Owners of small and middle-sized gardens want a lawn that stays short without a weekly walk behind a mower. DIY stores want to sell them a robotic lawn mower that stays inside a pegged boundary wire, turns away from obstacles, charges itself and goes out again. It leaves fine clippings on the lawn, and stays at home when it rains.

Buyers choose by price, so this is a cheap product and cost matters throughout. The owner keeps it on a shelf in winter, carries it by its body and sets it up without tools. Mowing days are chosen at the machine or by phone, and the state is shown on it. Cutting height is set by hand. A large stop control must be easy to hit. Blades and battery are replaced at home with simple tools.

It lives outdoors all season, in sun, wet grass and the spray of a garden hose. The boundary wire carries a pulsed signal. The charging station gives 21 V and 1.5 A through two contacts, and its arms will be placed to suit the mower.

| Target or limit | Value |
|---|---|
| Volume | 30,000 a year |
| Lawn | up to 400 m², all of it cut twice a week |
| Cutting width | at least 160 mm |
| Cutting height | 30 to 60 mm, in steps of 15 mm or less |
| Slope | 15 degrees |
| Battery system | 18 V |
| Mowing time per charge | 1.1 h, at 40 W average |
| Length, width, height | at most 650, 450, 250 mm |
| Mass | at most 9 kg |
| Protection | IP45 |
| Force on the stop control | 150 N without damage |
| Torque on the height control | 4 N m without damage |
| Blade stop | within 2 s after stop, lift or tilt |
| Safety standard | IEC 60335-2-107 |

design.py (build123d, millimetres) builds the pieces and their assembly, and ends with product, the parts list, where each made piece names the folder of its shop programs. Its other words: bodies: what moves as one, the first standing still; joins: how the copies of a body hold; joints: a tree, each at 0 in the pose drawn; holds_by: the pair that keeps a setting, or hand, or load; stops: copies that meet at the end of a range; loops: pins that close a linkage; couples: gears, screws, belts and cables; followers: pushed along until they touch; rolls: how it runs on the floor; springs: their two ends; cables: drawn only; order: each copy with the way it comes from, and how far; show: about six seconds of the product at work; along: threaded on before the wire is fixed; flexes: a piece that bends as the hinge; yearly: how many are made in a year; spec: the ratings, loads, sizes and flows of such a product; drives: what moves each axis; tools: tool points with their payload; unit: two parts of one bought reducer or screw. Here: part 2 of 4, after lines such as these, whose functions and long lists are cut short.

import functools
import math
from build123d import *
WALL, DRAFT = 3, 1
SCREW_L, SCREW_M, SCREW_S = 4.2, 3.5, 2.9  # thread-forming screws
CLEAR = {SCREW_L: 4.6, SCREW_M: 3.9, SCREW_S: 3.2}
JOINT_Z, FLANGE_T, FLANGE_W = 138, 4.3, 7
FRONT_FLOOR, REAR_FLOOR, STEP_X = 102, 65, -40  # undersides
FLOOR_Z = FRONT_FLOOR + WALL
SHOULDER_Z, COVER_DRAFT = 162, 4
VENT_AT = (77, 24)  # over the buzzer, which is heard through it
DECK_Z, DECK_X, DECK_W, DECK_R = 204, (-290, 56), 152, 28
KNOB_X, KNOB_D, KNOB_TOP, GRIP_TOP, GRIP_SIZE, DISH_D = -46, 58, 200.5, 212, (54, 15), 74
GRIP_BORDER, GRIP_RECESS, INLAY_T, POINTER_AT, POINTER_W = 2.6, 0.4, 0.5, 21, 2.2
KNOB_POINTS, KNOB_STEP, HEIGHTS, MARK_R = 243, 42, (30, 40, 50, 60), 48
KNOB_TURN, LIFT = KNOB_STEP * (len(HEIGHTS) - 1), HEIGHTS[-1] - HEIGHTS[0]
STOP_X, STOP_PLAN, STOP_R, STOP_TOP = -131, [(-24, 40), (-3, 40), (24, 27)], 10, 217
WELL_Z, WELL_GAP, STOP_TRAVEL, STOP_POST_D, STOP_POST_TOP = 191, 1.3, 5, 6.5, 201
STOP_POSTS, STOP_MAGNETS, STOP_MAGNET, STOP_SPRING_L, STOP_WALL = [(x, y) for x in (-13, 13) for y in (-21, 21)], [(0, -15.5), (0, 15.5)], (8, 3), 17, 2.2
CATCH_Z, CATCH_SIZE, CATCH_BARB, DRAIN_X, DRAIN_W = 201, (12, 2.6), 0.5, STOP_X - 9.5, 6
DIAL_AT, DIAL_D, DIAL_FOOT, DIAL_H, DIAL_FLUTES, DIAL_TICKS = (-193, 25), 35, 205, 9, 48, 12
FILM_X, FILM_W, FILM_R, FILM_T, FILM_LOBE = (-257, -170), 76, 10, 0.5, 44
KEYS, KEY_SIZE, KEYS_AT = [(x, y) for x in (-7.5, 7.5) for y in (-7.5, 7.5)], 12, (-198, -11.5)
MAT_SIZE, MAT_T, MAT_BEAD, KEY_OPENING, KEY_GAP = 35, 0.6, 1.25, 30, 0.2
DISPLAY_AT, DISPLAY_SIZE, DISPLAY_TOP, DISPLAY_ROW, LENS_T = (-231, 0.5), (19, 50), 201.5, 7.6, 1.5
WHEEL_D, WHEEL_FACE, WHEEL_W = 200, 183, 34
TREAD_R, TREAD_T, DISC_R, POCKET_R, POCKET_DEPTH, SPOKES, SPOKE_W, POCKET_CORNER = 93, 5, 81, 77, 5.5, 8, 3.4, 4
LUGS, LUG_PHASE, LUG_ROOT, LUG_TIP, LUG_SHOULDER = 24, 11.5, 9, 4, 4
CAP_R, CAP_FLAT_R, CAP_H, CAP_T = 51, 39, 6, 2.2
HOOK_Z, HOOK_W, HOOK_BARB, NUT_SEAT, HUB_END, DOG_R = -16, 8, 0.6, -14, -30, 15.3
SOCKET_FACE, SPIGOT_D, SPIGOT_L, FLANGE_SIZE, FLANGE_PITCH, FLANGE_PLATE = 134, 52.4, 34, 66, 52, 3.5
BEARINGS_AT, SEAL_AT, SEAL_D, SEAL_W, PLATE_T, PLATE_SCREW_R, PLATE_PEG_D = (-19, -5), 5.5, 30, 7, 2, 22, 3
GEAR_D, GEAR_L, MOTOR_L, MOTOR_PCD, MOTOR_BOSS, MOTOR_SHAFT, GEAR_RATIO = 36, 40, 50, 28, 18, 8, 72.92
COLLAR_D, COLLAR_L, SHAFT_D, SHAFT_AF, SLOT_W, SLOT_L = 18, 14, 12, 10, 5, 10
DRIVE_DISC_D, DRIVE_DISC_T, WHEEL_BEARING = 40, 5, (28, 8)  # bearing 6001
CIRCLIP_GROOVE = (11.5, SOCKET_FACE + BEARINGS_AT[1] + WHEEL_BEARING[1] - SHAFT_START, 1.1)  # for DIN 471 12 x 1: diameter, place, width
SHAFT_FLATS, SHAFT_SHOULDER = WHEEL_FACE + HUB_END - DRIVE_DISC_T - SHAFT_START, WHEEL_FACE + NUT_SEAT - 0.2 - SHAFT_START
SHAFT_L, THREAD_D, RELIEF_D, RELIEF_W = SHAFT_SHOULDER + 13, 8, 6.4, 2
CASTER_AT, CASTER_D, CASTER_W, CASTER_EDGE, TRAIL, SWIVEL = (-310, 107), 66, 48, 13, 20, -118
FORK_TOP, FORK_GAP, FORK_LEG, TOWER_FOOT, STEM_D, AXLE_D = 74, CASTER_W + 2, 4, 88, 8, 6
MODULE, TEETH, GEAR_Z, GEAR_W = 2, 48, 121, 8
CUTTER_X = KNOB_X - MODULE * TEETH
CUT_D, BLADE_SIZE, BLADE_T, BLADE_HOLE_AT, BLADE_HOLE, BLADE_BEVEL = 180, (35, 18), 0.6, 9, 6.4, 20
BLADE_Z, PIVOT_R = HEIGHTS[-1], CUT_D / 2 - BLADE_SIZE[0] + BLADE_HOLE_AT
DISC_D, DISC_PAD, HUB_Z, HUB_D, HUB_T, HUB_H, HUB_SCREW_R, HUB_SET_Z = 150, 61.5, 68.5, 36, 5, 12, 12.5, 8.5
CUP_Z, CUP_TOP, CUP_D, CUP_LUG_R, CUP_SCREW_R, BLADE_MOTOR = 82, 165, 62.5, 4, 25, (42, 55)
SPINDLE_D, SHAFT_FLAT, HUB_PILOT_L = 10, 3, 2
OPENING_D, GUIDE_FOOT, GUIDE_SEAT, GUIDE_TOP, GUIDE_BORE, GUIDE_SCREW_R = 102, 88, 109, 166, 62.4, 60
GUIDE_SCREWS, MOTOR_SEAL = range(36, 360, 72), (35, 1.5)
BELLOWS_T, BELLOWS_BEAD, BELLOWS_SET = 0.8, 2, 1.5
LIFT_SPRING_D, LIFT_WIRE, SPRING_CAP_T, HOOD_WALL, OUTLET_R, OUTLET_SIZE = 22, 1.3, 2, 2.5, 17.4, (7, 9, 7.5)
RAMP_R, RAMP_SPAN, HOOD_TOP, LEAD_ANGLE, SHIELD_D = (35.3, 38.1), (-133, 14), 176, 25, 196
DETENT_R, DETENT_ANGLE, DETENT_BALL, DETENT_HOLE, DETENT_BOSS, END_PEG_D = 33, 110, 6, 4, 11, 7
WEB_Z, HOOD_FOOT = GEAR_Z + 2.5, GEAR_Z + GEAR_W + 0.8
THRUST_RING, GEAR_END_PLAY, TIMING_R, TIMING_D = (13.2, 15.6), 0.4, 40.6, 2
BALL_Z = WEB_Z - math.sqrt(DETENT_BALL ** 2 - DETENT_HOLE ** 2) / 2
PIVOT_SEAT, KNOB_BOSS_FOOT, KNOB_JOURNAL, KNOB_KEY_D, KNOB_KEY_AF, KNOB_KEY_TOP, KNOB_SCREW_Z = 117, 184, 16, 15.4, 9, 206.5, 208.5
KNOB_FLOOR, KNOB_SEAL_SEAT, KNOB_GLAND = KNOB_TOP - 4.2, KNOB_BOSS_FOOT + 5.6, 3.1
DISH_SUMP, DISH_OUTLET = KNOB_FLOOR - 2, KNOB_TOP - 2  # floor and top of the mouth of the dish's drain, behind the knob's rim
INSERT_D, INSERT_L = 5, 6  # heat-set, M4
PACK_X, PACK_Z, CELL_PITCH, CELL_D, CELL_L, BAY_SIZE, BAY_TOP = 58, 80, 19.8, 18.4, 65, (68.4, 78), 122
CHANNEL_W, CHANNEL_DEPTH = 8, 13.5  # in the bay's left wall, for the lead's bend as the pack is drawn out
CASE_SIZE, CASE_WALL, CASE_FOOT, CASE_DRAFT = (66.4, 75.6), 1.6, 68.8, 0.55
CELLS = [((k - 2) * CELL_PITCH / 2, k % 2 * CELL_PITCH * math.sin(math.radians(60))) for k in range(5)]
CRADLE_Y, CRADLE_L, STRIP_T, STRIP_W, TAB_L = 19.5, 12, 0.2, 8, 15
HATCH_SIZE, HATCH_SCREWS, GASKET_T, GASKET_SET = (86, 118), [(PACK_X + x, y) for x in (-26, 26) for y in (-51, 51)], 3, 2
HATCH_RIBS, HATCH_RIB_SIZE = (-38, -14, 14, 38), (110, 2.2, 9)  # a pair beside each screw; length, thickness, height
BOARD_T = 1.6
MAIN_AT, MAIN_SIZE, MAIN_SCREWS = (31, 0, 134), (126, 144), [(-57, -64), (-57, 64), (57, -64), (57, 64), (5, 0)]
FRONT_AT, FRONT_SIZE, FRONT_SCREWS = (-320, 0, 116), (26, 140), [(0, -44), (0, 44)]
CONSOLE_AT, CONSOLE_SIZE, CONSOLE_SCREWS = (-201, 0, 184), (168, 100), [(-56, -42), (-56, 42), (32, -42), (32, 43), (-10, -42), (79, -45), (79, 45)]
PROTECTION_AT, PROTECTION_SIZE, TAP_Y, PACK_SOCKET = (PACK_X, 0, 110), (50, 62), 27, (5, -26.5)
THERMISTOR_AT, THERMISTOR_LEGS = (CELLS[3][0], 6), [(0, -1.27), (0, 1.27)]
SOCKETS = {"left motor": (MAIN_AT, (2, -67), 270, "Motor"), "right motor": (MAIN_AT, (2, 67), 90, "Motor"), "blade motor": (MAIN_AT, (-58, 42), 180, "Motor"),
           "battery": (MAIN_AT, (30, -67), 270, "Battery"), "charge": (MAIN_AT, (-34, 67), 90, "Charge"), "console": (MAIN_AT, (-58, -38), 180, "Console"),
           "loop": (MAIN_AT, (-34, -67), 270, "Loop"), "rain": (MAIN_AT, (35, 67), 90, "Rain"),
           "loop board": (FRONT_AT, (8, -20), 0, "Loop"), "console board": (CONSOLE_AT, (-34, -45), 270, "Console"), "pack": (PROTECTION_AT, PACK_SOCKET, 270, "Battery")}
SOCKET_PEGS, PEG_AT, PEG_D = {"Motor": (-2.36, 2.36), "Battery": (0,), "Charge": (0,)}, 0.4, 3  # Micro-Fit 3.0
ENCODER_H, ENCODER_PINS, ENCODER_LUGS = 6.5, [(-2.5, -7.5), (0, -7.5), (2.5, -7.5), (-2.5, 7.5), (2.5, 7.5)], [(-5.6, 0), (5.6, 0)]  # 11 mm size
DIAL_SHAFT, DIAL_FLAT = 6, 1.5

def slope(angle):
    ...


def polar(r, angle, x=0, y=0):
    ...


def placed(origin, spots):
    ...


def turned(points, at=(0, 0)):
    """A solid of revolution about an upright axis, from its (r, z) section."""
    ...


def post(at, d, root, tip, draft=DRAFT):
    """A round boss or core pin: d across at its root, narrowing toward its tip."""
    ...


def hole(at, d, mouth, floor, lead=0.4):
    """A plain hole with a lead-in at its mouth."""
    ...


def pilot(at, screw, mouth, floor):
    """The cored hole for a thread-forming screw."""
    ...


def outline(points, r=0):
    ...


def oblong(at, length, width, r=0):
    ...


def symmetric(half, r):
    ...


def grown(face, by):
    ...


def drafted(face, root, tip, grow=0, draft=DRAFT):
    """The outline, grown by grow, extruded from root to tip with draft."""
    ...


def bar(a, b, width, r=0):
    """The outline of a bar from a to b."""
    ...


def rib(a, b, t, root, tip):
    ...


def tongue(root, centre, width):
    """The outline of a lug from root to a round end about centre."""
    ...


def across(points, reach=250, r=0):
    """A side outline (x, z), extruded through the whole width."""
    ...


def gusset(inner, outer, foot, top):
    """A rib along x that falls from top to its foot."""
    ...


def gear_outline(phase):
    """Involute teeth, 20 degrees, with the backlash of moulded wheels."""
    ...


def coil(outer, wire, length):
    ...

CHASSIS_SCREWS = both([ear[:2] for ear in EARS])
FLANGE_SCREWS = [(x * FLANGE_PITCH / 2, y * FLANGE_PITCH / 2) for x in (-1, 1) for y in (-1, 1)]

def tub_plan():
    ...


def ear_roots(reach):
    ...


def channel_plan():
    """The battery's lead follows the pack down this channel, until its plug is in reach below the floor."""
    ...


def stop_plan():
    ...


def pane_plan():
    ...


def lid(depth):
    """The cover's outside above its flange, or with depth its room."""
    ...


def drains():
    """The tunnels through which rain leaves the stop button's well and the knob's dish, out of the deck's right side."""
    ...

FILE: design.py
def make_cover():
    deck, under, well, knob, knob_floor = DECK_Z, DECK_Z - WALL, Pos(STOP_X, 0) * stop_plan(), (KNOB_X, 0), KNOB_FLOOR
    board_top, marks = CONSOLE_AT[2] + BOARD_T, [KNOB_POINTS - k * KNOB_STEP for k in range(len(HEIGHTS))]
    keys, journal = oblong(KEYS_AT, MAT_SIZE, MAT_SIZE, 3), KNOB_JOURNAL / 2
    with BuildPart() as cover:
        add([drafted(tub_plan(), JOINT_Z, JOINT_Z + WALL, FLANGE_W), *lid(0)] + [drafted(tongue(root, at, 11), JOINT_Z, JOINT_Z + WALL) for root, at in zip(ear_roots(8), CHASSIS_SCREWS)])
        add(lid(WALL), mode=Mode.SUBTRACT)
        add(drafted(tub_plan(), JOINT_Z, JOINT_Z - 3, -WALL - 0.3, 6) - drafted(tub_plan(), JOINT_Z, JOINT_Z - 3, -WALL - 2.4, -4))  # the lip that centres it in the tub
        # stop button well and knob dish with their drains, bosses for the dial and the console board
        add([drafted(well, under + 1, WELL_Z - WALL, WELL_GAP + 2.7), drafted(bar((DRAIN_X, STOP_PLAN[0][1] - 3), (DRAIN_X, DECK_W / 2 - 1.4), DRAIN_W + 2 * WALL), under + 0.5, WELL_Z - WALL - 0.5)]
            + [drafted(bar((KNOB_X, KNOB_D / 2 - 1 - WALL), (KNOB_X, DECK_W / 2 - 1.4), DRAIN_W + 2 * WALL), under + 0.5, DISH_SUMP - WALL - 0.2)]
            + [drafted(keys, under + 1, under - 1.5, 2), post(DIAL_AT, 13, under + 1, under - 1.7)]
            + [turned([(0, under + 1), (DISH_D / 2 + 2.5, under + 1), (KNOB_D / 2 + 3.6, knob_floor + 0.5), (KNOB_D / 2 + 3.4, knob_floor - WALL), (journal + 3.8, knob_floor - WALL), (journal + 3.6, KNOB_BOSS_FOOT), (0, KNOB_BOSS_FOOT)], knob)]
            + [post(at, 7, under + 1, board_top) for at in placed(CONSOLE_AT, CONSOLE_SCREWS)])
        add([drafted(well, deck, WELL_Z, WELL_GAP), *drains(),
             turned([(0, deck), (DISH_D / 2, deck), (KNOB_D / 2 + 0.8, KNOB_TOP - 0.5), (KNOB_D / 2 + 0.6, knob_floor), (journal + 0.1, knob_floor), (journal + 0.2, KNOB_SEAL_SEAT),
                     (journal + 1.6, KNOB_SEAL_SEAT), (journal + 1.6, KNOB_BOSS_FOOT + 0.4), (journal + 2, KNOB_BOSS_FOOT), (0, KNOB_BOSS_FOOT)], knob),
             turned([(0, deck), (3.2, deck), (3.2, under + 0.5), (4.2, under + 0.5), (4.2, under - 1.7), (0, under - 1.7)], DIAL_AT)], mode=Mode.SUBTRACT)
        add([post(at, STOP_POST_D, WELL_Z - 1, STOP_POST_TOP, 0.5) - pilot(at, SCREW_S, STOP_POST_TOP, WELL_Z + 0.5) for at in placed((STOP_X, 0), STOP_POSTS)] + [post((STOP_X, 0), 7.6, WELL_Z - 1, WELL_Z + 1.5, 5)])
        # seats for the lens and the keypad, windows for the display and the keys
        add([drafted(pane_plan(), deck, deck - LENS_T, 2.6, 0), drafted(keys, deck, deck - LENS_T - 1, 0.2, 0), drafted(oblong(DISPLAY_AT, *DISPLAY_SIZE, 1), deck, under, 0.5, 0)]
            + [drafted(oblong(KEYS_AT, KEY_OPENING, KEY_OPENING, 3), deck, under - 1.5, draft=0)], mode=Mode.SUBTRACT)
        # the height scale's ticks and the arc between them
        add([drafted(bar(polar(MARK_R - 4, a, *knob), polar(MARK_R + 4, a, *knob), 1.6), deck, deck - 0.5, draft=0) for a in marks], mode=Mode.SUBTRACT)
        with BuildSketch(Plane.XY.offset(deck)):
            SlotArc(Edge.make_three_point_arc(*(polar(MARK_R, a, *knob) for a in (marks[0], 180, marks[-1]))), 0.9)
        extrude(amount=-0.3, mode=Mode.SUBTRACT)
        add([post(at, CLEAR[SCREW_L], JOINT_Z, JOINT_Z + WALL, 0) for at in CHASSIS_SCREWS] + [pilot(at, SCREW_S, board_top, under) for at in placed(CONSOLE_AT, CONSOLE_SCREWS)]
            + [post(VENT_AT, 6, SHOULDER_Z, SHOULDER_Z - WALL, 0)], mode=Mode.SUBTRACT)
    return cover.part


# ======================================================================== console
def film_plan():
    with BuildSketch() as film:
        with Locations((sum(FILM_X) / 2, 0)):
            RectangleRounded(FILM_X[1] - FILM_X[0], FILM_W, FILM_R)
        with Locations(DIAL_AT):
            Circle(FILM_LOBE / 2)
        fillet([v for v in film.vertices() if abs(v.Y - FILM_W / 2) < 0.01 and DIAL_AT[0] - FILM_LOBE / 2 < v.X < DIAL_AT[0]], 8)
        add(pane_plan(), mode=Mode.SUBTRACT)
        with Locations(DIAL_AT):
            Circle(4, mode=Mode.SUBTRACT)
            with Locations((-DIAL_D / 2 - 4.5, 0)):
                RegularPolygon(3.2, 3, mode=Mode.SUBTRACT)  # the dial's index
    return film.sketch.face()


def make_key_film():
    with BuildPart() as film:
        extrude(film_plan(), FILM_T)
    return film.part


def make_lens():
    with BuildPart() as lens:
        add(drafted(pane_plan(), 0, LENS_T, 2.4, 0))
        with BuildSketch():
            with Locations(placed(KEYS_AT, KEYS)):
                RectangleRounded(KEY_SIZE + 0.6, KEY_SIZE + 0.6, 2.8)
        extrude(amount=LENS_T, mode=Mode.SUBTRACT)
    return lens.part


KEY_SEAT = DECK_Z - LENS_T - 1
SWITCH_H = 13


def make_keypad():
    """Four keys on a thin mat that gives; the lens squeezes the bead round its edge. z = 0 is the mat's underside."""
    mat = oblong((0, 0), MAT_SIZE, MAT_SIZE, 3)
    with BuildPart() as pad:
        extrude(mat, MAT_T)
        add([drafted(oblong(at, KEY_SIZE, KEY_SIZE, 2.5), MAT_T, 3.3, draft=3) for at in KEYS])
        chamfer(pad.edges().group_by(Axis.Z)[-1], 0.4)
        add(drafted(mat, MAT_T, MAT_BEAD, -0.3, 15) - drafted(mat, MAT_T, MAT_BEAD, -1.4, -15))
        add([post(at, 4, 0.5, CONSOLE_AT[2] + BOARD_T + SWITCH_H + KEY_GAP - KEY_SEAT, 3) for at in KEYS])
    return pad.part


def d_shape(d, flat, z0, z1, draft=0):
    """A round with one flat, toward +y."""
    return post((0, 0), d, z0, z1, draft) - drafted(oblong((0, flat + d), 2 * d, 2 * d), z0, z1, draft=-draft)


def make_dial():
    r, h = DIAL_D / 2, DIAL_H
    with BuildPart() as dial:
        add(turned([(0, h), (6, h), (6.5, h - 0.5), (r - 2.2, h - 0.5), (r - 2, h), (r - 0.8, h), (r - 0.2, h - 0.6), (r, 0), (r - 2.2, 0), (r - 2.4, h - 2.3), (4.9, h - 2.3), (4.8, 0), (0, 0)]))
        add([post(polar(r + 0.25, 360 * k / DIAL_FLUTES), 1.3, 0, h, -1.2) for k in range(DIAL_FLUTES)], mode=Mode.SUBTRACT)
        add([drafted(bar(polar(8, a), polar(r - 2.8, a), 0.6), h, h - 0.8, draft=0) for a in (360 * (k + 0.5) / DIAL_TICKS for k in range(DIAL_TICKS))], mode=Mode.SUBTRACT)
        add([post((0, 0), DIAL_SHAFT + 0.3, 0, 1.2, 2), d_shape(DIAL_SHAFT - 0.09, DIAL_FLAT - 0.04, 0, 7.1)], mode=Mode.SUBTRACT)  # the flat sets the sectors to the encoder's code
    return dial.part


CARRIER_Z = WELL_Z + STOP_TRAVEL
CARRIER_TOP, STOP_MAGNET_Z = CARRIER_Z + 2.5, CARRIER_Z + 1


def catch_windows(reach=2):
    """In the button's front and rear wall, below the deck."""
    (width, high), side = CATCH_SIZE, STOP_PLAN[-1][0]
    return [Rot(0, 0, a) * drafted(bar((side - 3, 0), (side + reach, 0), width + 0.6), CATCH_Z, CATCH_Z + high, draft=0) for a in (0, 180)]


def make_stop_button():
    wall, d, magnet_top = STOP_WALL, STOP_MAGNET[0], STOP_MAGNET_Z + STOP_MAGNET[1] + 0.15
    with BuildPart() as button:
        add(drafted(stop_plan(), CARRIER_TOP, STOP_TOP, draft=3))
        fillet(button.edges().group_by(Axis.Z)[-1], 4)
        room = drafted(stop_plan(), CARRIER_TOP, STOP_TOP - wall, -wall, 3)
        add([room.fillet(4 - wall, room.edges().group_by(Axis.Z)[-1]), *catch_windows()], mode=Mode.SUBTRACT)
        add([post(at, d + 0.4, STOP_TOP - 1, magnet_top) - post(at, d - 2.8, magnet_top, STOP_TOP - wall, 0.6) for at in STOP_MAGNETS])  # they centre the button and shut the magnets in
    return button.part


CATCH_FACE = STOP_PLAN[-1][0] - STOP_WALL - 0.4


def make_stop_carrier():
    """Floats under the washers of four posts, with no guide that could cock: pressed at an edge it rocks on the far washers, and a magnet still sinks 2 or more. Catches in the button's windows."""
    seat, (width, high), x, barb = WELL_Z + STOP_SPRING_L, CATCH_SIZE, CATCH_FACE, CATCH_Z + 0.2
    tip, top, eye = x + 0.3 + CATCH_BARB, CATCH_Z + high, STOP_POST_D / 2 + 0.35
    catch = across([(x - 1.9, CARRIER_Z), (x - 0.1, CARRIER_Z), (x, barb), (tip, barb), (tip, barb + 0.5), (x - 0.4, top), (x - 1.6, top)]) & drafted(oblong((x, 0), 8, width), CARRIER_Z, top, draft=0.6)
    with BuildPart() as carrier:
        add(drafted(stop_plan(), CARRIER_Z, CARRIER_TOP, -0.2))
        with PolarLocations(0, 2):
            add(drafted(oblong((x + 3, 0), 8, width + 2.4), CARRIER_Z, CARRIER_TOP, draft=0) & across([(x - 0.1, CARRIER_Z), (x, barb), (x + 8, barb), (x + 8, CARRIER_Z)]), mode=Mode.SUBTRACT)
            add(catch)
        add([post(at, 12.6, CARRIER_Z + 1, STOP_POST_TOP) for at in STOP_POSTS] + [post((0, 0), 15, CARRIER_Z + 1, seat + 2)] + [post(at, STOP_MAGNET[0] + 4, CARRIER_Z + 1, CARRIER_Z + 5) for at in STOP_MAGNETS])
        add([turned([(0, CARRIER_Z), (eye + 1.1, CARRIER_Z), (eye, STOP_POST_TOP - 0.8), (eye, STOP_POST_TOP), (0, STOP_POST_TOP)], at) for at in STOP_POSTS]
            + [post((0, 0), 11, CARRIER_Z, seat)] + [post(at, STOP_MAGNET[0] + 0.3, CARRIER_Z + 5, STOP_MAGNET_Z) for at in STOP_MAGNETS], mode=Mode.SUBTRACT)
    return carrier.part


STOP_SPRING = (10, 0.9, STOP_SPRING_L)
DETENT_SPRING = (5.6, 0.8, BALL_Z - DETENT_BALL / 2 - FLOOR_Z + 0.8)


def make_stop_spring():
    return coil(*STOP_SPRING)


def make_detent_spring():
    return coil(*DETENT_SPRING)


def grip_plan(inset=0):
    length, width = GRIP_SIZE
    return oblong((0, 0), length - 2 * inset, width - 2 * inset, width / 2 - 0.5 - inset)


def inlay_plan(inset, tip):
    """The grip's sunk panel, up to a point at tip."""
    return (grip_plan(inset) & outline([(-30, -8), (tip - 11, -8), (tip, 0), (tip - 11, 8), (-30, 8)])).face()


def knob_key(play, root, tip):
    """A round with two flats, along the grip."""
    return post((0, 0), KNOB_KEY_D + play, root, tip, 0.6) & drafted(oblong((0, 0), 2 * KNOB_KEY_D, KNOB_KEY_AF + play), root, tip, draft=0.6)


INLAY_Z = GRIP_TOP - GRIP_RECESS - INLAY_T


def make_height_knob():
    """The grip points along +x; z = 0 is the top of the disc."""
    h, wall, inlay, screw = GRIP_TOP - KNOB_TOP, 2.2, INLAY_Z - KNOB_TOP, KNOB_SCREW_Z - KNOB_TOP
    with BuildPart() as knob:
        add(turned([(0, -WALL), (KNOB_D / 2, -WALL), (KNOB_D / 2 - 0.1, -0.6), (KNOB_D / 2 - 0.7, 0), (0, 0)]))
        add(drafted(grip_plan(), -1, h, draft=3))
        fillet(knob.edges().group_by(Axis.Z)[-1], 1.5)
        add([drafted(oblong((side * 17, 0), 14, GRIP_SIZE[1] - 2 * wall, 3.5), -WALL, inlay - wall, draft=3) for side in (-1, 1)], mode=Mode.SUBTRACT)
        add([knob_key(0.2, -WALL, KNOB_KEY_TOP - KNOB_TOP), post((0, 0), CLEAR[SCREW_S], 0, screw, 0), post((0, 0), 6.4, h, screw)], mode=Mode.SUBTRACT)
        add([drafted(grip_plan(GRIP_BORDER), h, h - GRIP_RECESS, draft=0), drafted(inlay_plan(GRIP_BORDER, POINTER_AT), h, inlay, draft=0)], mode=Mode.SUBTRACT)
    return knob.part


def make_knob_inlay():
    """Self-adhesive, and peeled off to reach the knob's screw; the gap at its point is the pointer."""
    with BuildPart() as inlay:
        extrude(inlay_plan(GRIP_BORDER + 0.15, POINTER_AT - POINTER_W), INLAY_T)
    return inlay.part


# ======================================================================== cutter and lift
def gear_ring(phase, hub_r, mate):
    """Teeth on a rim, and the web in to the hub. At the highest cut the timing hole points at the mating gear's."""
    rim, top = MODULE * (TEETH / 2 - 1.25) - 2.6, GEAR_Z + GEAR_W
    holes = [post((0, 0), 2 * hub_r, GEAR_Z, top, 0), post(polar(TIMING_R, mate), TIMING_D, GEAR_Z, top, 0)]
    return drafted(gear_outline(phase), GEAR_Z, top, draft=0) - [turned([(0, z0), (rim, z0), (rim - 0.2, z1), (0, z1)]) for z0, z1 in ((GEAR_Z, WEB_Z), (top, WEB_Z + WALL))] - holes


def make_height_gear():
    """The knob's shaft, with the gear, four detent holes and two stop pegs; the hood holds it down by its thrust ring, and the tips of six ribs keep the O-ring in the cover's boss."""
    journal, shoulder, key_foot = KNOB_JOURNAL / 2, KNOB_BOSS_FOOT - 2, KNOB_TOP - WALL - 0.2
    (inner, outer), thrust = THRUST_RING, HOOD_FOOT - GEAR_END_PLAY
    blade = across([(0, WEB_Z), (journal + 4, WEB_Z), (journal + 3.4, shoulder), (journal + 1.2, shoulder), (journal + 1.1, KNOB_SEAL_SEAT - KNOB_GLAND), (0, KNOB_SEAL_SEAT - KNOB_GLAND)], 5)
    peg = 2 * math.degrees(math.asin(((DETENT_BOSS + END_PEG_D) / 2 + 0.1) / (2 * DETENT_R)))
    pegs = [polar(DETENT_R, a) for a in (DETENT_ANGLE - peg, DETENT_ANGLE + KNOB_TURN + peg)]
    with BuildPart() as gear:
        add(Rot(0, 0, KNOB_POINTS) * knob_key(0, key_foot - 1, KNOB_KEY_TOP))
        chamfer(gear.edges().group_by(Axis.Z)[-1], 0.5)
        add(turned([(0, PIVOT_SEAT), (journal + 0.5, PIVOT_SEAT), (journal + 0.6, WEB_Z + 1), (journal, shoulder), (journal - 0.13, key_foot - 0.3), (journal - 0.25, key_foot), (0, key_foot)]))
        add([gear_ring(180 / TEETH, 6, 180), turned([(inner - 0.1, WEB_Z + 1), (outer + 0.1, WEB_Z + 1), (outer, thrust), (inner, thrust)])] + [post(at, END_PEG_D, WEB_Z + 1, WEB_Z - 5.5, 0.5) for at in pegs])
        with PolarLocations(0, 6):
            add(rib((journal - 1, 0), (journal + 5, 0), 2.8, WEB_Z + 1, KNOB_SEAL_SEAT) & blade)
        add([post(polar(DETENT_R, DETENT_ANGLE + k * KNOB_STEP), DETENT_HOLE, WEB_Z, WEB_Z + WALL, 0) for k in range(len(HEIGHTS))] + [post(at, 3, WEB_Z + WALL, WEB_Z - 3.5) for at in pegs], mode=Mode.SUBTRACT)
        add([turned([(0, PIVOT_SEAT), (5.6, PIVOT_SEAT), (5.1, PIVOT_SEAT + 0.5), (4.4, key_foot - 2.8), (3.9, key_foot - 2), (0, key_foot - 2)]), pilot((0, 0), SCREW_S, KNOB_KEY_TOP, key_foot + 1)]
            + [post(polar(x, KNOB_POINTS), 3.4, KNOB_KEY_TOP, key_foot + 1, 0.6) for x in (-4.2, 4.2)], mode=Mode.SUBTRACT)
    return gear.part


RISE = LIFT / KNOB_TURN  # mm a degree
RAMP_Z = CUP_TOP - CUP_LUG_R * math.hypot(1, math.degrees(RISE) / RAMP_R[0])  # under the cup's lugs


def make_cam_drum():
    """A gear with two helical ramps, on which the cup's lugs ride."""
    (inner, outer), (first, last), top = RAMP_R, RAMP_SPAN, GEAR_Z + GEAR_W
    sections = []
    for a in (first + (last - first) * k / 12 for k in range(13)):
        z, foot = RAMP_Z + RISE * a, top - 2
        lean = (z - foot) * slope(0.7)
        sections.append(Rot(0, 0, 90 + a) * Wire.make_polygon([(inner, 0, foot), (outer, 0, foot), (outer - lean, 0, z), (inner + lean, 0, z)]))
    with BuildPart() as drum:
        add(gear_ring(0, outer - 1, 0))
        add(turned([(inner, GUIDE_SEAT), (outer + 0.1, GUIDE_SEAT), (outer + 0.4, WEB_Z + 1), (outer + 0.3, top - 0.6), (inner - 0.25, top - 0.6), (inner - 0.3, WEB_Z + 1.5)]))
        with PolarLocations(0, 2):
            add(Solid.make_loft(sections))
    return drum.part


def make_cutter_guide():
    """The tube in which the cup slides; its two slots keep the cup from turning, its flange clamps the bellows."""
    r, seat, low = GUIDE_BORE / 2, GUIDE_SEAT, FLOOR_Z + BELLOWS_SET
    top_r, slot_foot = r + (GUIDE_TOP - GUIDE_FOOT) * slope(0.5), CUP_TOP - LIFT - CUP_LUG_R - 0.3
    with BuildPart() as guide:
        add(turned([(r, GUIDE_FOOT), (r + 3.2, GUIDE_FOOT), (r + 3.5, low), (55.5, low), (55.4, seat), (r + 3.5, seat), (r + 3, GUIDE_TOP), (top_r + 0.5, GUIDE_TOP), (top_r, GUIDE_TOP - 0.5)]))
        add([drafted(tongue(polar(50, a), polar(GUIDE_SCREW_R, a), 14), low, seat) for a in GUIDE_SCREWS])
        add([post(polar(GUIDE_SCREW_R, a), 8.4, low, seat, 0) for a in GUIDE_SCREWS], mode=Mode.SUBTRACT)
        add(drafted(oblong((0, 0), 2 * CUP_LUG_R + 0.4, 80), slot_foot, GUIDE_TOP, draft=-0.5), mode=Mode.SUBTRACT)
    return guide.part


def lead_slot():
    return drafted(bar(polar(14, LEAD_ANGLE), polar(46, LEAD_ANGLE), 12), GUIDE_TOP, HOOD_TOP + 1, draft=-3)


SPRING_SPIGOT_R = LIFT_SPRING_D / 2 - LIFT_WIRE - 0.2


def spring_spigot(root, tip):
    """A short tube that centres an end of the lift spring."""
    r = SPRING_SPIGOT_R
    return turned([(r - 2.1, root), (r, root), (r - 0.1, tip + math.copysign(0.5, root - tip)), (r - 0.5, tip), (r - 2, tip)])


def make_cutter_hood():
    """Holds the drum down and the guide's halves together, seats the lift spring, and stops the cup at the top; its arm holds the height gear down on the detent."""
    foot, wall, r, gear, arm = HOOD_FOOT, HOOD_WALL, RAMP_R[1] + 3, (KNOB_X - CUTTER_X, 0), THRUST_RING[1] + 1.5
    legs = [polar(GUIDE_SCREW_R, a) for a in GUIDE_SCREWS]
    with BuildPart() as hood:
        add(turned([(0, HOOD_TOP), (r, HOOD_TOP), (r + 1.6, HOOD_TOP - 1.6), (r + wall, foot + wall), (47, foot + wall), (47.1, foot), (r, foot), (r - 0.8, HOOD_TOP - wall), (36.6, HOOD_TOP - wall), (36.4, GUIDE_TOP - 0.8),
                    (34.6, GUIDE_TOP - 0.8), (34.4, GUIDE_TOP - 0.2), (34.3, HOOD_TOP - wall), (0, HOOD_TOP - wall)]))
        add([drafted(tongue(polar(45, a), at, 15), foot, foot + wall) for a, at in zip(GUIDE_SCREWS, legs)] + [post(at, 14.4, foot + 1, GUIDE_SEAT) for at in legs]
            + [rib((0, side * 26), (0, side * 31.5), 2, HOOD_TOP - 1, CUP_TOP + 1) for side in (-1, 1)] + [spring_spigot(HOOD_TOP - 1, HOOD_TOP - wall - 5)])
        add([drafted(tongue((r / 2, 0), gear, 2 * arm), foot, foot + wall) - post((0, 0), 2 * r + 2, foot, foot + wall, 0)] + [Pos(0, side * (arm - 1.7)) * gusset(r - 1.8, gear[0], foot + 1.5, foot + 14) for side in (-1, 1)])
        add([lead_slot(), post(gear, 2 * THRUST_RING[0] - 0.6, foot + wall, foot)] + [post(at, 9.8, foot + wall, GUIDE_SEAT + wall) for at in legs] + [post(at, CLEAR[SCREW_L], GUIDE_SEAT + wall, GUIDE_SEAT, 0) for at in legs], mode=Mode.SUBTRACT)
    return hood.part


MOTOR_SCREWS = [polar(MOTOR_PCD / 2, 45 + 90 * k) for k in range(4)]
CUP_SCREWS = [polar(CUP_SCREW_R, 90 + 120 * k) for k in range(3)]
MOTOR_SEAL_SET = 1.15


def make_motor_cup():
    wall, floor, taper = 2.5, CUP_Z + WALL, (CUP_TOP - CUP_Z) * slope(0.52)
    r, groove = CUP_D / 2, MOTOR_SEAL[0] / 2 - 0.1
    with BuildPart() as cup:
        add(turned([(0, CUP_Z), (r - taper - 0.6, CUP_Z), (r - taper, CUP_Z + 0.6), (r, CUP_TOP), (0, CUP_TOP)]))
        with Locations((0, 0, CUP_TOP)):
            Cylinder(CUP_LUG_R, 2 * RAMP_R[1] + 1, rotation=(90, 0, 0))
        split(bisect_by=Plane.XY.offset(CUP_TOP), keep=Keep.BOTTOM)
        add(turned([(0, floor), (r - taper - wall - 1, floor), (r - taper - wall, floor + 1), (r - wall, CUP_TOP), (0, CUP_TOP)]), mode=Mode.SUBTRACT)
        add([post(at, 7.4, floor - 1, floor + 10) for at in CUP_SCREWS])
        add([pilot(at, SCREW_M, CUP_Z, floor + 8) for at in CUP_SCREWS] + [post(at, 3.4, CUP_Z, floor, 0) for at in MOTOR_SCREWS] + [hole((0, 0), MOTOR_BOSS + 0.1, floor, CUP_Z)], mode=Mode.SUBTRACT)
        add(turned([(groove, floor), (groove + 2, floor), (groove + 2, floor - MOTOR_SEAL_SET), (groove, floor - MOTOR_SEAL_SET)]), mode=Mode.SUBTRACT)  # for the O-ring that keeps the screws' holes outside
    return cup.part


MOTOR_TOP = CUP_Z + WALL + BLADE_MOTOR[1]
LIFT_SPRING = (LIFT_SPRING_D, LIFT_WIRE, HOOD_TOP - HOOD_WALL - MOTOR_TOP - SPRING_CAP_T)


def make_lift_spring():
    """Keeps the cup's lugs on the ramps, and pushes it down against the bellows and the lead."""
    return coil(*LIFT_SPRING)


def make_spring_cap():
    """Seats the lift spring on the blade motor's back, z = 0; the lead's outlet keeps it from turning."""
    r, t, bore, (deep, wide, _) = BLADE_MOTOR[0] / 2 + 0.15, SPRING_CAP_T, SPRING_SPIGOT_R - 2.1, OUTLET_SIZE
    with BuildPart() as cap:
        add([turned([(bore, 0), (r, 0), (r + 0.1, -4), (r + 1.9, -4), (r + 2, t), (bore, t)]), spring_spigot(t, t + 4)])
        add(drafted(bar((OUTLET_R - deep / 2 - 0.4, 0), (r + 5, 0), wide + 0.6), t, -4, draft=-0.6), mode=Mode.SUBTRACT)
    return cap.part


SHIELD_TOP = CUP_Z - BELLOWS_SET

def make_bellows():
    """A thin, soft gaiter with concentric folds; its two beads are squeezed under the guide's flange and between cup and shield."""
    top, low = FLOOR_Z + BELLOWS_SET / 2, CUP_Z - BELLOWS_SET / 2
    beads = [(53.8, top), (28.8, low)]
    with BuildPart() as bellows:
        with BuildSketch(Plane.XZ):
            with BuildLine():
                FilletPolyline(beads[0], (49.8, top), (48.9, 86), (43.6, 86), (42.7, 103), (37.6, 103), (36.4, low), beads[1], radius=2)
                offset(amount=BELLOWS_T / 2, side=Side.BOTH)
            make_face()
            with Locations(beads):
                Circle(BELLOWS_BEAD / 2)
        revolve(axis=Axis.Z)
    return bellows.part


def make_blade_shield():
    r, top, t, hem = SHIELD_D / 2, SHIELD_TOP, 2.5, BLADE_Z - 3
    with BuildPart() as shield:
        with BuildSketch(Plane.XZ) as section:
            Polygon((19, CUP_Z), (27.4, CUP_Z), (27.5, top), (80, top), (r - 1.5, 68), (r, hem), (r - t, hem), (r - t - 1.3, 66.6), (79.1, top - t), (21.2, top - t), (21, HUB_Z + 2), (19.2, HUB_Z + 2), align=None)
            fillet([v for v in section.vertices() if v.X > 70 and v.Y > hem + 1], 6)
        revolve(axis=Axis.Z)
        add([rib(polar(36, a), polar(78, a), 1.8, top - 1, top - t - 4) for a in range(0, 360, 45)])
        add([post(at, CLEAR[SCREW_M], CUP_Z, top - t, 0) for at in CUP_SCREWS], mode=Mode.SUBTRACT)
    return shield.part


HUB_SCREWS = [polar(HUB_SCREW_R, 30 + 120 * k) for k in range(3)]
PIVOTS = [90 + 120 * k for k in range(3)]
HUB_PILOT, HUB_NECK = 14, 18


def hub_blank():
    """As die-cast, with the shaft's bore cored small; z = 0 is the face on the disc."""
    return turned([(3.4, -HUB_PILOT_L), (HUB_PILOT / 2 - 0.4, -HUB_PILOT_L), (HUB_PILOT / 2 - 0.1, 0.4 - HUB_PILOT_L), (HUB_PILOT / 2, 0), (HUB_D / 2, 0), (HUB_D / 2 - 0.2, HUB_T), (HUB_NECK / 2 + 0.9, HUB_T), (HUB_NECK / 2 + 0.1, HUB_T + 0.8), (HUB_NECK / 2 - 0.1, HUB_H), (3.85, HUB_H)])


def make_blade_hub():
    """An end screw draws it against the shoulder of the motor's shaft; a set screw on the flat takes the torque. The disc turns clockwise from above, so that drag tightens the end screw."""
    with BuildPart() as hub:
        add(hub_blank())
        add([post((0, 0), MOTOR_SHAFT, -HUB_PILOT_L, HUB_H, 0)] + [post(at, 4, 0, HUB_T, 0) for at in HUB_SCREWS], mode=Mode.SUBTRACT)
        add(Pos(0, 0, HUB_SET_Z) * Rot(-90, 0, 0) * post((0, 0), 4, 0, 10, 0), mode=Mode.SUBTRACT)  # M4 for the set screw
    return hub.part


def make_blade_disc():
    r, t, low = DISC_D / 2, 2.5, DISC_PAD + 0.5
    with BuildPart() as disc:
        add(turned([(HUB_PILOT / 2 + 0.1, HUB_Z - WALL), (26, HUB_Z - WALL), (35, low), (r - 1, low), (r, low + 1), (r, low + 3), (r - 0.1, low + 5), (r - 2, low + 5), (r - 2.2, low + t), (35.5, low + t), (26.5, HUB_Z),
                    (24.6, HUB_Z), (24.4, HUB_Z + 4), (22.6, HUB_Z + 4), (22.4, HUB_Z), (HUB_PILOT / 2 + 0.1, HUB_Z)]))
        add([post(polar(PIVOT_R, a), 10.5, DISC_PAD, DISC_PAD + 10) for a in PIVOTS])
        add([rib(polar(36, a + b), polar(r - 1.5, a + b), 1.8, low + 1, low + 4.8) for a in PIVOTS for b in (0, 60)])
        add([post(polar(PIVOT_R, a), INSERT_D, DISC_PAD, DISC_PAD + 8, 0) for a in PIVOTS] + [post(at, 4.4, HUB_Z - WALL, HUB_Z, 0) for at in HUB_SCREWS], mode=Mode.SUBTRACT)
    return disc.part


def make_blade():
    """Both long edges are ground; the origin is the pivot, the tip points along +x."""
    length, width = BLADE_SIZE
    with BuildPart() as blade:
        with BuildSketch():
            with Locations((length / 2 - BLADE_HOLE_AT, 0)):
                RectangleRounded(length, width, 1)
            Circle(BLADE_HOLE / 2, mode=Mode.SUBTRACT)
        extrude(amount=BLADE_T)
        with BuildSketch(Plane.YZ):
            for side in (-1, 1):
                add(outline([(side * width / 2, 0), (side * width / 2, BLADE_T), (side * (width / 2 - BLADE_T / slope(BLADE_BEVEL)), BLADE_T)]))
        extrude(amount=length, both=True, mode=Mode.SUBTRACT)
    return blade.part


BLADE_SCREW_HEAD, BLADE_SCREW_SHOULDER, BLADE_SCREW_THREAD, BLADE_SCREW_RELIEF = (10, 3), (6, DISC_PAD - BLADE_Z), (4, 6.5), (3, 1.1)


def make_blade_screw():
    """Shoulder screw, M4; z = 0 is the face on which the blade lies, the thread points to -z."""
    (head, high), (shoulder, long), (d, thread), (neck, relief) = BLADE_SCREW_HEAD, BLADE_SCREW_SHOULDER, BLADE_SCREW_THREAD, BLADE_SCREW_RELIEF
    with BuildPart() as screw:
        add(turned([(0, high), (head / 2 - 1.5, high), (head / 2, high - 1.5), (head / 2, 0), (shoulder / 2, 0), (shoulder / 2, -long), (neck / 2, -long), (neck / 2, -long - relief), (d / 2, -long - relief), (d / 2, -long - thread), (0, -long - thread)]))
        with BuildSketch(Plane.XY.offset(high)):
            RegularPolygon(1.5, 6, major_radius=False)
        extrude(amount=-2, mode=Mode.SUBTRACT)
    return screw.part


# ======================================================================== drive wheels; z = 0 is the outer face, z points outward
SPOKE_ANGLES = [360 / SPOKES * (k + 0.5) for k in range(SPOKES)]
RIB_ANGLES, DOG_ANGLES, HOOK_ANGLES, SIDEWALL = range(15, 360, 30), range(45, 360, 90), range(0, 360, 90), 3


def spoke_plan():
    """A spoke along +x, which flares into the round corners of the pockets beside it."""
    half, r = SPOKE_W / 2, POCKET_CORNER
    centre = math.sqrt((POCKET_R - r) ** 2 - (half + r) ** 2)
    with BuildSketch() as plan:
        add(symmetric([(CAP_R + 0.4, half), (centre, half), (centre, half + r - 1), (POCKET_R + 1.5, half + r - 1)], 0))
        with Locations((centre, half + r), (centre, -half - r)):
            Circle(r, mode=Mode.SUBTRACT)
    return plan.sketch.face()


@functools.cache
def make_wheel():
    web, back, barrel = -POCKET_DEPTH, -POCKET_DEPTH - WALL, TREAD_R - TREAD_T
    with BuildPart() as wheel:
        add(turned([(6.1, NUT_SEAT), (14.5, NUT_SEAT), (15, web), (POCKET_R - 1.5, web), (POCKET_R - 0.4, web + 1.2), (POCKET_R, -0.6), (POCKET_R + 0.6, 0), (DISC_R, 0), (DISC_R + 0.1, -SIDEWALL), (barrel - 0.3, -SIDEWALL), (barrel, -WHEEL_W),
                    (barrel - 2.4, -WHEEL_W), (barrel - 3, -SIDEWALL - 2.6), (POCKET_R + 2.6, -SIDEWALL - 2.6), (POCKET_R + 2.3, back), (17.6, back), (17.2, NUT_SEAT - WALL), (9.6, NUT_SEAT - WALL), (9.3, HUB_END), (6.7, HUB_END), (6.25, HUB_END + 0.5)]))
        spoke = drafted(spoke_plan(), web - 1, -0.3, draft=5)
        with PolarLocations(0, SPOKES, SPOKE_ANGLES[0]):
            add(spoke)
        # ribs, drive dogs and the catches for the cap
        add([rib(polar(8, a), polar(16, a), 2.4, NUT_SEAT - 1, HUB_END) for a in DOG_ANGLES] + [rib(polar(15.5, a), polar(barrel - 1.5, a), 2.3, back + 1, HUB_END) for a in RIB_ANGLES]
            + [rib(polar(POCKET_R + 1, a), polar(barrel - 1.2, a), 2.4, -SIDEWALL - 2, back + 1) for a in RIB_ANGLES]
            + [rib(polar(DOG_R, a), polar(DOG_R + 7, a), 3.4, back + 1, HUB_END - DRIVE_DISC_T + 0.5) for a in DOG_ANGLES]
            + [Rot(0, 0, a) * drafted(oblong((CAP_R + 1.6, 0), 2.6, HOOK_W + 4), back + 1, HOOK_Z + 0.1) for a in HOOK_ANGLES])
        add([Rot(0, 0, a) * drafted(oblong((CAP_R - 1.25, 0), 2.9, HOOK_W + 0.6), web, back, draft=0) for a in HOOK_ANGLES], mode=Mode.SUBTRACT)
    return wheel.part


def make_tyre():
    """Moulded over the wheel's barrel."""
    barrel, tip = TREAD_R - TREAD_T, WHEEL_D / 2
    lug = outline([(TREAD_R - 2, -LUG_ROOT / 2 - 1), (TREAD_R + 1.5, -LUG_ROOT / 2 + 1), (tip - 1, -LUG_TIP / 2 - 0.2), (tip, -LUG_TIP / 2 + 0.8), (tip, LUG_TIP / 2 - 0.8), (tip - 1, LUG_TIP / 2 + 0.2), (TREAD_R + 1.5, LUG_ROOT / 2 - 1), (TREAD_R - 2, LUG_ROOT / 2 + 1)])
    shoulder = drafted(lug, -LUG_SHOULDER, 0, draft=3) & across([(0, 0), (tip - 3, 0), (tip + 3, -2 * LUG_SHOULDER), (0, -2 * LUG_SHOULDER)], 10)
    with BuildPart() as tyre:
        add(turned([(DISC_R, 0), (TREAD_R - 0.2, 0), (TREAD_R, -LUG_SHOULDER), (TREAD_R - 0.3, -WHEEL_W), (barrel, -WHEEL_W), (barrel - 0.3, -SIDEWALL), (DISC_R + 0.1, -SIDEWALL)]))
        with PolarLocations(0, LUGS, LUG_PHASE):
            add(drafted(lug, -LUG_SHOULDER, -WHEEL_W, draft=0.5) + shoulder)
    return tyre.part


def make_hub_cap():
    r, t, web = CAP_R, CAP_T, -POCKET_DEPTH
    with BuildPart() as cap:
        with BuildSketch(Plane.XZ) as section:
            Polygon((0, CAP_H + 0.8), (CAP_FLAT_R, CAP_H), (r - 0.5, 1.5), (r, web), (r - t, web), (r - t - 0.4, -0.1), (CAP_FLAT_R - 0.4, CAP_H - t), (0, CAP_H + 0.8 - t), align=None)
            fillet([v for v in section.vertices() if v.X > 1 and v.Y > -1], 2)
        revolve(axis=Axis.Z)
        hook = turned([(r - 1.8, web + 1), (r - 0.2, web + 1), (r - 0.2, web), (r, web), (r + 0.1, HOOK_Z), (r + HOOK_BARB + 0.3, HOOK_Z), (r + HOOK_BARB + 0.3, HOOK_Z - 0.6), (r - 0.4, HOOK_Z - 3), (r - 1.4, HOOK_Z - 3)])
        with PolarLocations(0, len(HOOK_ANGLES)):
            add(hook & drafted(oblong((r, 0), 10, HOOK_W), web + 2, HOOK_Z - 4, draft=0.5))
    return cap.part


# ======================================================================== wheel drives
PLATE_SCREWS = [polar(PLATE_SCREW_R, 45 + 90 * k) for k in range(4)]
PLATE_PEGS = [polar(PLATE_SCREW_R, a) for a in (0, 180)]
BEARING_SEAT, BEARING_LAND = WHEEL_BEARING[0] - 0.08, (BEARINGS_AT[0] + WHEEL_BEARING[1], BEARINGS_AT[1])


def make_drive_flange():
    """z = 0 is the face on the tub's socket. Seats for two 6001 bearings, one on each side of a land, and for a 12 x 30 x 7 shaft seal; two pegs place the motor plate."""
    r, nose, seat, foot, (low, high), seal = SPIGOT_D / 2, SEAL_AT + SEAL_W + 0.5, BEARING_SEAT / 2, BEARINGS_AT[0], BEARING_LAND, SEAL_D / 2
    mouth = high + WHEEL_BEARING[1]
    with BuildPart() as flange:
        add(drafted(oblong((0, 0), FLANGE_SIZE, FLANGE_SIZE, 7), 0, FLANGE_PLATE, draft=0.6))
        add([turned([(r - 2.9, 1), (r, 1), (r, 0), (r - 0.35, -SPIGOT_L + 0.6), (r - 0.8, -SPIGOT_L), (r - 2.45, -SPIGOT_L)]), turned([(0, foot), (16.6, foot), (16.9, 1), (seal + 3, 1), (seal + 2.8, nose), (0, nose)])]
            + [post(at, 7.2, 1, -SPIGOT_L, 0.55) for at in PLATE_SCREWS] + [post(at, 5.6, 1, -SPIGOT_L, 0.55) for at in PLATE_PEGS])
        add([post(at, PLATE_PEG_D, -SPIGOT_L, -SPIGOT_L - PLATE_T, 2) for at in PLATE_PEGS])
        with PolarLocations(0, 4):
            add([gusset(seal + 1, 31, FLANGE_PLATE - 1, nose - 3), rib(polar(16, 45), polar(20, 45), 2.4, 1, foot + 1)])
        add([turned([(0, foot), (seat + 0.5, foot), (seat, foot + 0.5), (seat, low), (11.7, low), (11.5, (low + high) / 2), (11.7, high), (seat, high), (seat, mouth), (seat + 0.3, SEAL_AT), (seal, SEAL_AT), (seal, nose - 0.5), (seal + 0.3, nose), (0, nose)])]
            + [shape for at in PLATE_SCREWS for shape in (pilot(at, SCREW_S, -SPIGOT_L, 14 - SPIGOT_L), post(at, 3.8, FLANGE_PLATE, 16.5 - SPIGOT_L, 0.6))]
            + [post(at, CLEAR[SCREW_L], 0, FLANGE_PLATE, 0) for at in FLANGE_SCREWS], mode=Mode.SUBTRACT)
    return flange.part


PLATE_D = SPIGOT_D - 0.6
PLATE_HOLES = [((0, 0), MOTOR_BOSS + 0.1)] + [(at, 3.2) for at in MOTOR_SCREWS + PLATE_SCREWS] + [(at, PLATE_PEG_D + 0.1) for at in PLATE_PEGS]


def make_motor_plate():
    with BuildPart() as plate:
        with BuildSketch():
            Circle(PLATE_D / 2)
            for at, d in PLATE_HOLES:
                with Locations(at):
                    Circle(d / 2, mode=Mode.SUBTRACT)
        extrude(amount=PLATE_T)
    return plate.part


SHAFT_CHAMFER = 0.8
SHAFT_PROFILE = [(COLLAR_D / 2 - 0.5, 0), (COLLAR_D / 2, 0.5), (COLLAR_D / 2, COLLAR_L - 1), (COLLAR_D / 2 - 1, COLLAR_L), (SHAFT_D / 2, COLLAR_L), (SHAFT_D / 2, SHAFT_SHOULDER - 1.5), (SHAFT_D / 2 - 0.6, SHAFT_SHOULDER),
                 (RELIEF_D / 2, SHAFT_SHOULDER), (RELIEF_D / 2, SHAFT_SHOULDER + RELIEF_W), (THREAD_D / 2, SHAFT_SHOULDER + RELIEF_W), (THREAD_D / 2, SHAFT_L - SHAFT_CHAMFER), (THREAD_D / 2 - SHAFT_CHAMFER, SHAFT_L)]


def make_wheel_shaft():
    """Runs in its own two bearings, between its collar and a circlip. The slot in the collar takes the greased tang of the gearmotor's shaft, and passes on torque only. Flats for the drive disc, and an M8 end."""
    with BuildPart() as shaft:
        add(grooved_pin([(0, 0), *SHAFT_PROFILE, (0, SHAFT_L)], CIRCLIP_GROOVE))
        add([drafted(oblong((0, side * (SHAFT_AF / 2 + 2)), SHAFT_D, 4), SHAFT_FLATS, SHAFT_L, draft=0) for side in (-1, 1)], mode=Mode.SUBTRACT)
        add(drafted(oblong((0, 0), 2 * COLLAR_D, SLOT_W), 0, SLOT_L, draft=0), mode=Mode.SUBTRACT)
    return shaft.part


def drive_disc_bore():
    return post((0, 0), SHAFT_D + 0.1, -30, 30, 0) & drafted(oblong((0, 0), 2 * SHAFT_D, SHAFT_AF + 0.1), -30, 30, draft=0)


def make_drive_disc():
    with BuildPart() as disc:
        with BuildSketch():
            Circle(DRIVE_DISC_D / 2)
            with PolarLocations(DRIVE_DISC_D / 2, len(DOG_ANGLES), DOG_ANGLES[0]):
                RectangleRounded(DRIVE_DISC_D - 2 * DOG_R + 0.2, 3.1, 0.5, mode=Mode.SUBTRACT)
        extrude(amount=DRIVE_DISC_T)
        add(drive_disc_bore(), mode=Mode.SUBTRACT)
    return disc.part


# ======================================================================== casters; the swivel's axis is z, z = 0 is the lawn
def make_caster_fork():
    top, axle, half = FORK_TOP, CASTER_D / 2, FORK_GAP / 2
    with BuildPart() as fork:
        add(drafted(oblong(((TRAIL - 3) / 2, 0), TRAIL + 23, FORK_GAP + 2 * FORK_LEG, 1), top, axle - 10, draft=0.6))
        with BuildSketch(Plane.XZ):
            with Locations((TRAIL, axle)):
                Circle(8)
            Polygon((-14, top), (-14, top - 5), (TRAIL - 6.5, axle - 4.6), (TRAIL + 8, axle), (TRAIL + 9.5, top), align=None)
        extrude(amount=2 * half, both=True, mode=Mode.INTERSECT)
        add(drafted(oblong((0, 0), 90, FORK_GAP - 0.8), top - 3.5, 0, draft=-0.6), mode=Mode.SUBTRACT)
        add([turned([(0, top - 1), (7.6, top - 1), (7.3, TOWER_FOOT - 1.5), (6.1, TOWER_FOOT), (0, TOWER_FOOT)])] + [Rot(0, 0, a) * gusset(6, 21, top - 1, top + 9) for a in (0, 90, 270)])
        add([hole((0, 0), STEM_D - 0.08, top - 3.5, top + 5), post((0, 0), STEM_D - 0.08, top + 5, TOWER_FOOT, -0.6), caster_axle_room()], mode=Mode.SUBTRACT)
    return fork.part


def caster_axle_room():
    return Pos(TRAIL, 0, CASTER_D / 2) * Rot(90, 0, 0) * post((0, 0), AXLE_D + 0.1, -30, 30, 0)


def make_caster_half():
    """Two halves are welded face to face at z = 0; a peg of each enters the other."""
    r, side, t, bore = CASTER_D / 2, CASTER_W / 2, 2.5, AXLE_D / 2 + 0.15
    with BuildPart() as half:
        with BuildSketch(Plane.XZ) as section:
            Polygon((bore, 0), (bore + 0.2, side + 0.5), (6.5, side + 0.5), (7.5, side - 0.5), (r - 1.2, side - 0.5), (r, 0), (r - t, 0), (r - t - 1, side - 0.5 - t), (6.2, side - 0.5 - t), (5.9, 0), align=None)
            fillet([v for v in section.vertices() if v.X > r - 2 and v.Y > 1], CASTER_EDGE)
            fillet([v for v in section.vertices() if abs(v.X - (r - t - 1)) < 0.01 and v.Y > 1], CASTER_EDGE - t)
        revolve(axis=Axis.Z)
        add([rib(polar(5, a), polar(r - 10, a), 1.8, side - 2, 0.5) for a in (0, 60, 120, 180, 240, 300)] + [post((0, y), 5.8, side - 2, 0, 0.6) for y in (-17, 17)])
        add(post((0, 17), 2.6, 1, -3, 2))
        add([post((0, -17), 2.7, 0, side - 4, 0.6)], mode=Mode.SUBTRACT)
    return half.part


def pin_profile(d, head, high, length):
    """A headed pin: z = 0 is the face under its head."""
    return [(0, -high), (head / 2 - 0.6, -high), (head / 2, 0.6 - high), (head / 2, 0), (d / 2, 0), (d / 2, length - 0.6), (d / 2 - 0.6, length), (0, length)]


STEM_SEAT, AXLE_SEAT = FORK_TOP - 3.5, FORK_GAP / 2 + FORK_LEG - 0.3
STEM_GROOVE, AXLE_GROOVE = (7, JOINT_Z + 0.1 - STEM_SEAT, 0.95), (5, 2 * AXLE_SEAT + 0.1, 0.75)  # for DIN 6799 clips: diameter, place, width
STEM, AXLE = pin_profile(STEM_D, 14, 2.6, STEM_GROOVE[1] + 3.5), pin_profile(AXLE_D, 10, 2, AXLE_GROOVE[1] + 3)


def grooved_pin(profile, groove):
    d, at, width = groove
    with BuildPart() as pin:
        add(turned(profile))
        add(turned([(d / 2, at), (d, at), (d, at + width), (d / 2, at + width)]), mode=Mode.SUBTRACT)
    return pin.part


def make_caster_stem():
    return grooved_pin(STEM, STEM_GROOVE)


def make_caster_axle():
    return grooved_pin(AXLE, AXLE_GROOVE)


# ======================================================================== battery
HATCH_TOP = REAR_FLOOR - GASKET_SET


def board_groove():
    return drafted(oblong((0, PROTECTION_AT[2] - PACK_Z + BOARD_T / 2), PROTECTION_SIZE[0] + 0.4, BOARD_T + 0.35), 0, PROTECTION_SIZE[1] / 2 - CRADLE_Y, draft=0.6)


def make_cell_cradle():
    """Spaces five 18650 cells (18.6 across at most) and carries the protection board in two grooves; z runs along the cells, outward."""
    rail, top = PROTECTION_SIZE[0] / 2, BAY_TOP - CASE_WALL - 0.2 - PACK_Z
    with BuildPart() as cradle:
        add([post(at, CELL_D + 3.9, 0, CRADLE_L) for at in CELLS])
        add([drafted(oblong((side * (rail + 0.4), (top + 8) / 2), 3.6, top - 8), 0, CRADLE_L, draft=0.6) for side in (-1, 1)]
            + [drafted(oblong((side * (rail + 0.4), (top + 18) / 2), 3, top - 19), CRADLE_L - 1, CASE_SIZE[1] / 2 - CASE_WALL - 0.7 - CRADLE_Y, draft=0.6) for side in (-1, 1)])
        add([post(at, CELL_D + 0.5, 0, CRADLE_L, 0.6) for at in CELLS] + [board_groove()], mode=Mode.SUBTRACT)
    return cradle.part


def case_plan():
    return oblong((0, 0), *CASE_SIZE, 3)


def case_window():
    """Lets the lead's plug, and a finger, reach the pack's socket."""
    return drafted(oblong((PACK_SOCKET[0], -CASE_SIZE[1] / 2), 13, 22), PROTECTION_AT[2] + 1, BAY_TOP + 2, draft=-3)


def make_battery_case():
    with BuildPart() as case:
        add(drafted(case_plan(), CASE_FOOT, BAY_TOP, draft=CASE_DRAFT))
        add([drafted(case_plan(), CASE_FOOT, BAY_TOP - CASE_WALL, -CASE_WALL, CASE_DRAFT), case_window()], mode=Mode.SUBTRACT)
    return case.part


def make_battery_lid():
    """Welded on from below; its rim centres it in the case."""
    with BuildPart() as lid:
        add(drafted(case_plan(), CASE_FOOT, CASE_FOOT - CASE_WALL))
        add(drafted(case_plan(), CASE_FOOT, CASE_FOOT + 2, -CASE_WALL - 0.1, 3) - drafted(oblong((0, 0), *(v - 2 * CASE_WALL - 2.6 for v in CASE_SIZE), 0.5), CASE_FOOT, CASE_FOOT + 2, draft=-1))
    return lid.part


def strip(length):
    with BuildPart() as link:
        with BuildSketch():
            RectangleRounded(length, STRIP_W, 1.5)
        extrude(amount=STRIP_T)
    return link.part


LINK_L = 28


def make_cell_link():
    return strip(LINK_L)


def make_cell_tab():
    return strip(TAB_L)


def make_hatch():
    """Ribs underneath keep it flat on its gasket between the screws."""
    top, bay, (long, thick, high) = HATCH_TOP, oblong((PACK_X, 0), *BAY_SIZE, 4), HATCH_RIB_SIZE
    with BuildPart() as hatch:
        add(drafted(oblong((PACK_X, 0), *HATCH_SIZE, 8), top, top - WALL, draft=3))
        add([drafted(oblong((PACK_X + x, 0), thick, long, 0.8), top - WALL, top - WALL - high) for x in HATCH_RIBS])
        fillet([edge for root in hatch.faces().filter_by(Plane.XY).sort_by(Axis.Z)[-2].inner_wires() for edge in root.edges()], WALL / 4)
        add([drafted(bay, top - 1, REAR_FLOOR + 2, -0.5, 4) - drafted(bay, top - 1, REAR_FLOOR + 2, -2.6, -2)] + [post(at, 8, top - 1, REAR_FLOOR) for at in HATCH_SCREWS])
        add([post(at, CLEAR[SCREW_L], top - WALL, REAR_FLOOR, 0) for at in HATCH_SCREWS], mode=Mode.SUBTRACT)
    return hatch.part


def gasket_plan():
    openings = [oblong((0, 0), *BAY_SIZE, 4), Pos(-PACK_X, 0) * channel_plan()]
    with BuildSketch() as plan:
        add([grown(opening, 6) for opening in openings])
        add([grown(opening, 0.5) for opening in openings], mode=Mode.SUBTRACT)
        fillet([v for v in plan.vertices() if abs(v.X - PACK_SOCKET[0]) < CHANNEL_W / 2 + 7 and -BAY_SIZE[1] / 2 - 7 < v.Y < 0], 2)
    return plan.sketch.face()


def make_hatch_gasket():
    with BuildPart() as gasket:
        extrude(gasket_plan(), GASKET_T)
    return gasket.part


PAD_SIZE, PAD_T = (52, 62), 5


def make_battery_pad():
    with BuildPart() as pad:
        extrude(oblong((0, 0), *PAD_SIZE, 3), PAD_T)
    return pad.part


# ======================================================================== circuit boards
ENCODER_ON_BOARD = (DIAL_AT[0] - CONSOLE_AT[0], DIAL_AT[1] - CONSOLE_AT[1])
POWER_HOLE, PACK_PADS = 1.7, [(CELLS[-1][0], TAP_Y), (CELLS[0][0], -TAP_Y)]  # plus, minus


def socket_pegs(place):
    return [polar(y, way + 90, *polar(PEG_AT, way, *at)) for on, at, way, kind in SOCKETS.values() if on == place for y in SOCKET_PEGS.get(kind, ())]


def board(size, screws):
    with BuildPart() as card:
        with BuildSketch():
            RectangleRounded(*size, 2)
            if screws:
                with Locations(screws):
                    Circle(CLEAR[SCREW_S] / 2, mode=Mode.SUBTRACT)
        extrude(amount=BOARD_T)
    return card.part


def make_main_board():
    with BuildPart() as card:
        add(board(MAIN_SIZE, MAIN_SCREWS))
        with BuildSketch():
            with Locations(socket_pegs(MAIN_AT)):
                Circle(PEG_D / 2)
        extrude(amount=BOARD_T, mode=Mode.SUBTRACT)
    return card.part


def make_loop_board():
    return board(FRONT_SIZE, FRONT_SCREWS)


def make_console_board():
    with BuildPart() as card:
        add(board(CONSOLE_SIZE, CONSOLE_SCREWS))
        with BuildSketch():
            with Locations(placed(ENCODER_ON_BOARD, ENCODER_PINS)):
                Circle(0.5)
            with Locations(placed(ENCODER_ON_BOARD, ENCODER_LUGS)):
                SlotOverall(2.6, 1.6, rotation=90)
        extrude(amount=BOARD_T, mode=Mode.SUBTRACT)
    return card.part


def make_protection_board():
    with BuildPart() as card:
        add(board(PROTECTION_SIZE, []))
        with BuildSketch():
            with Locations(PACK_PADS):
                Circle(POWER_HOLE / 2)
            with Locations(placed(THERMISTOR_AT, THERMISTOR_LEGS)):
                Circle(0.4)
            with Locations(socket_pegs(PROTECTION_AT)):
                Circle(PEG_D / 2)
        extrude(amount=BOARD_T, mode=Mode.SUBTRACT)
    return card.part


# ======================================================================== bought parts, to their catalogue sizes
PAN_HEADS = {SCREW_L: (8, 3.5), SCREW_M: (6.6, 2.9), SCREW_S: (5.5, 2.4), 3: (5.6, 2.4), 4: (8, 3.1)}
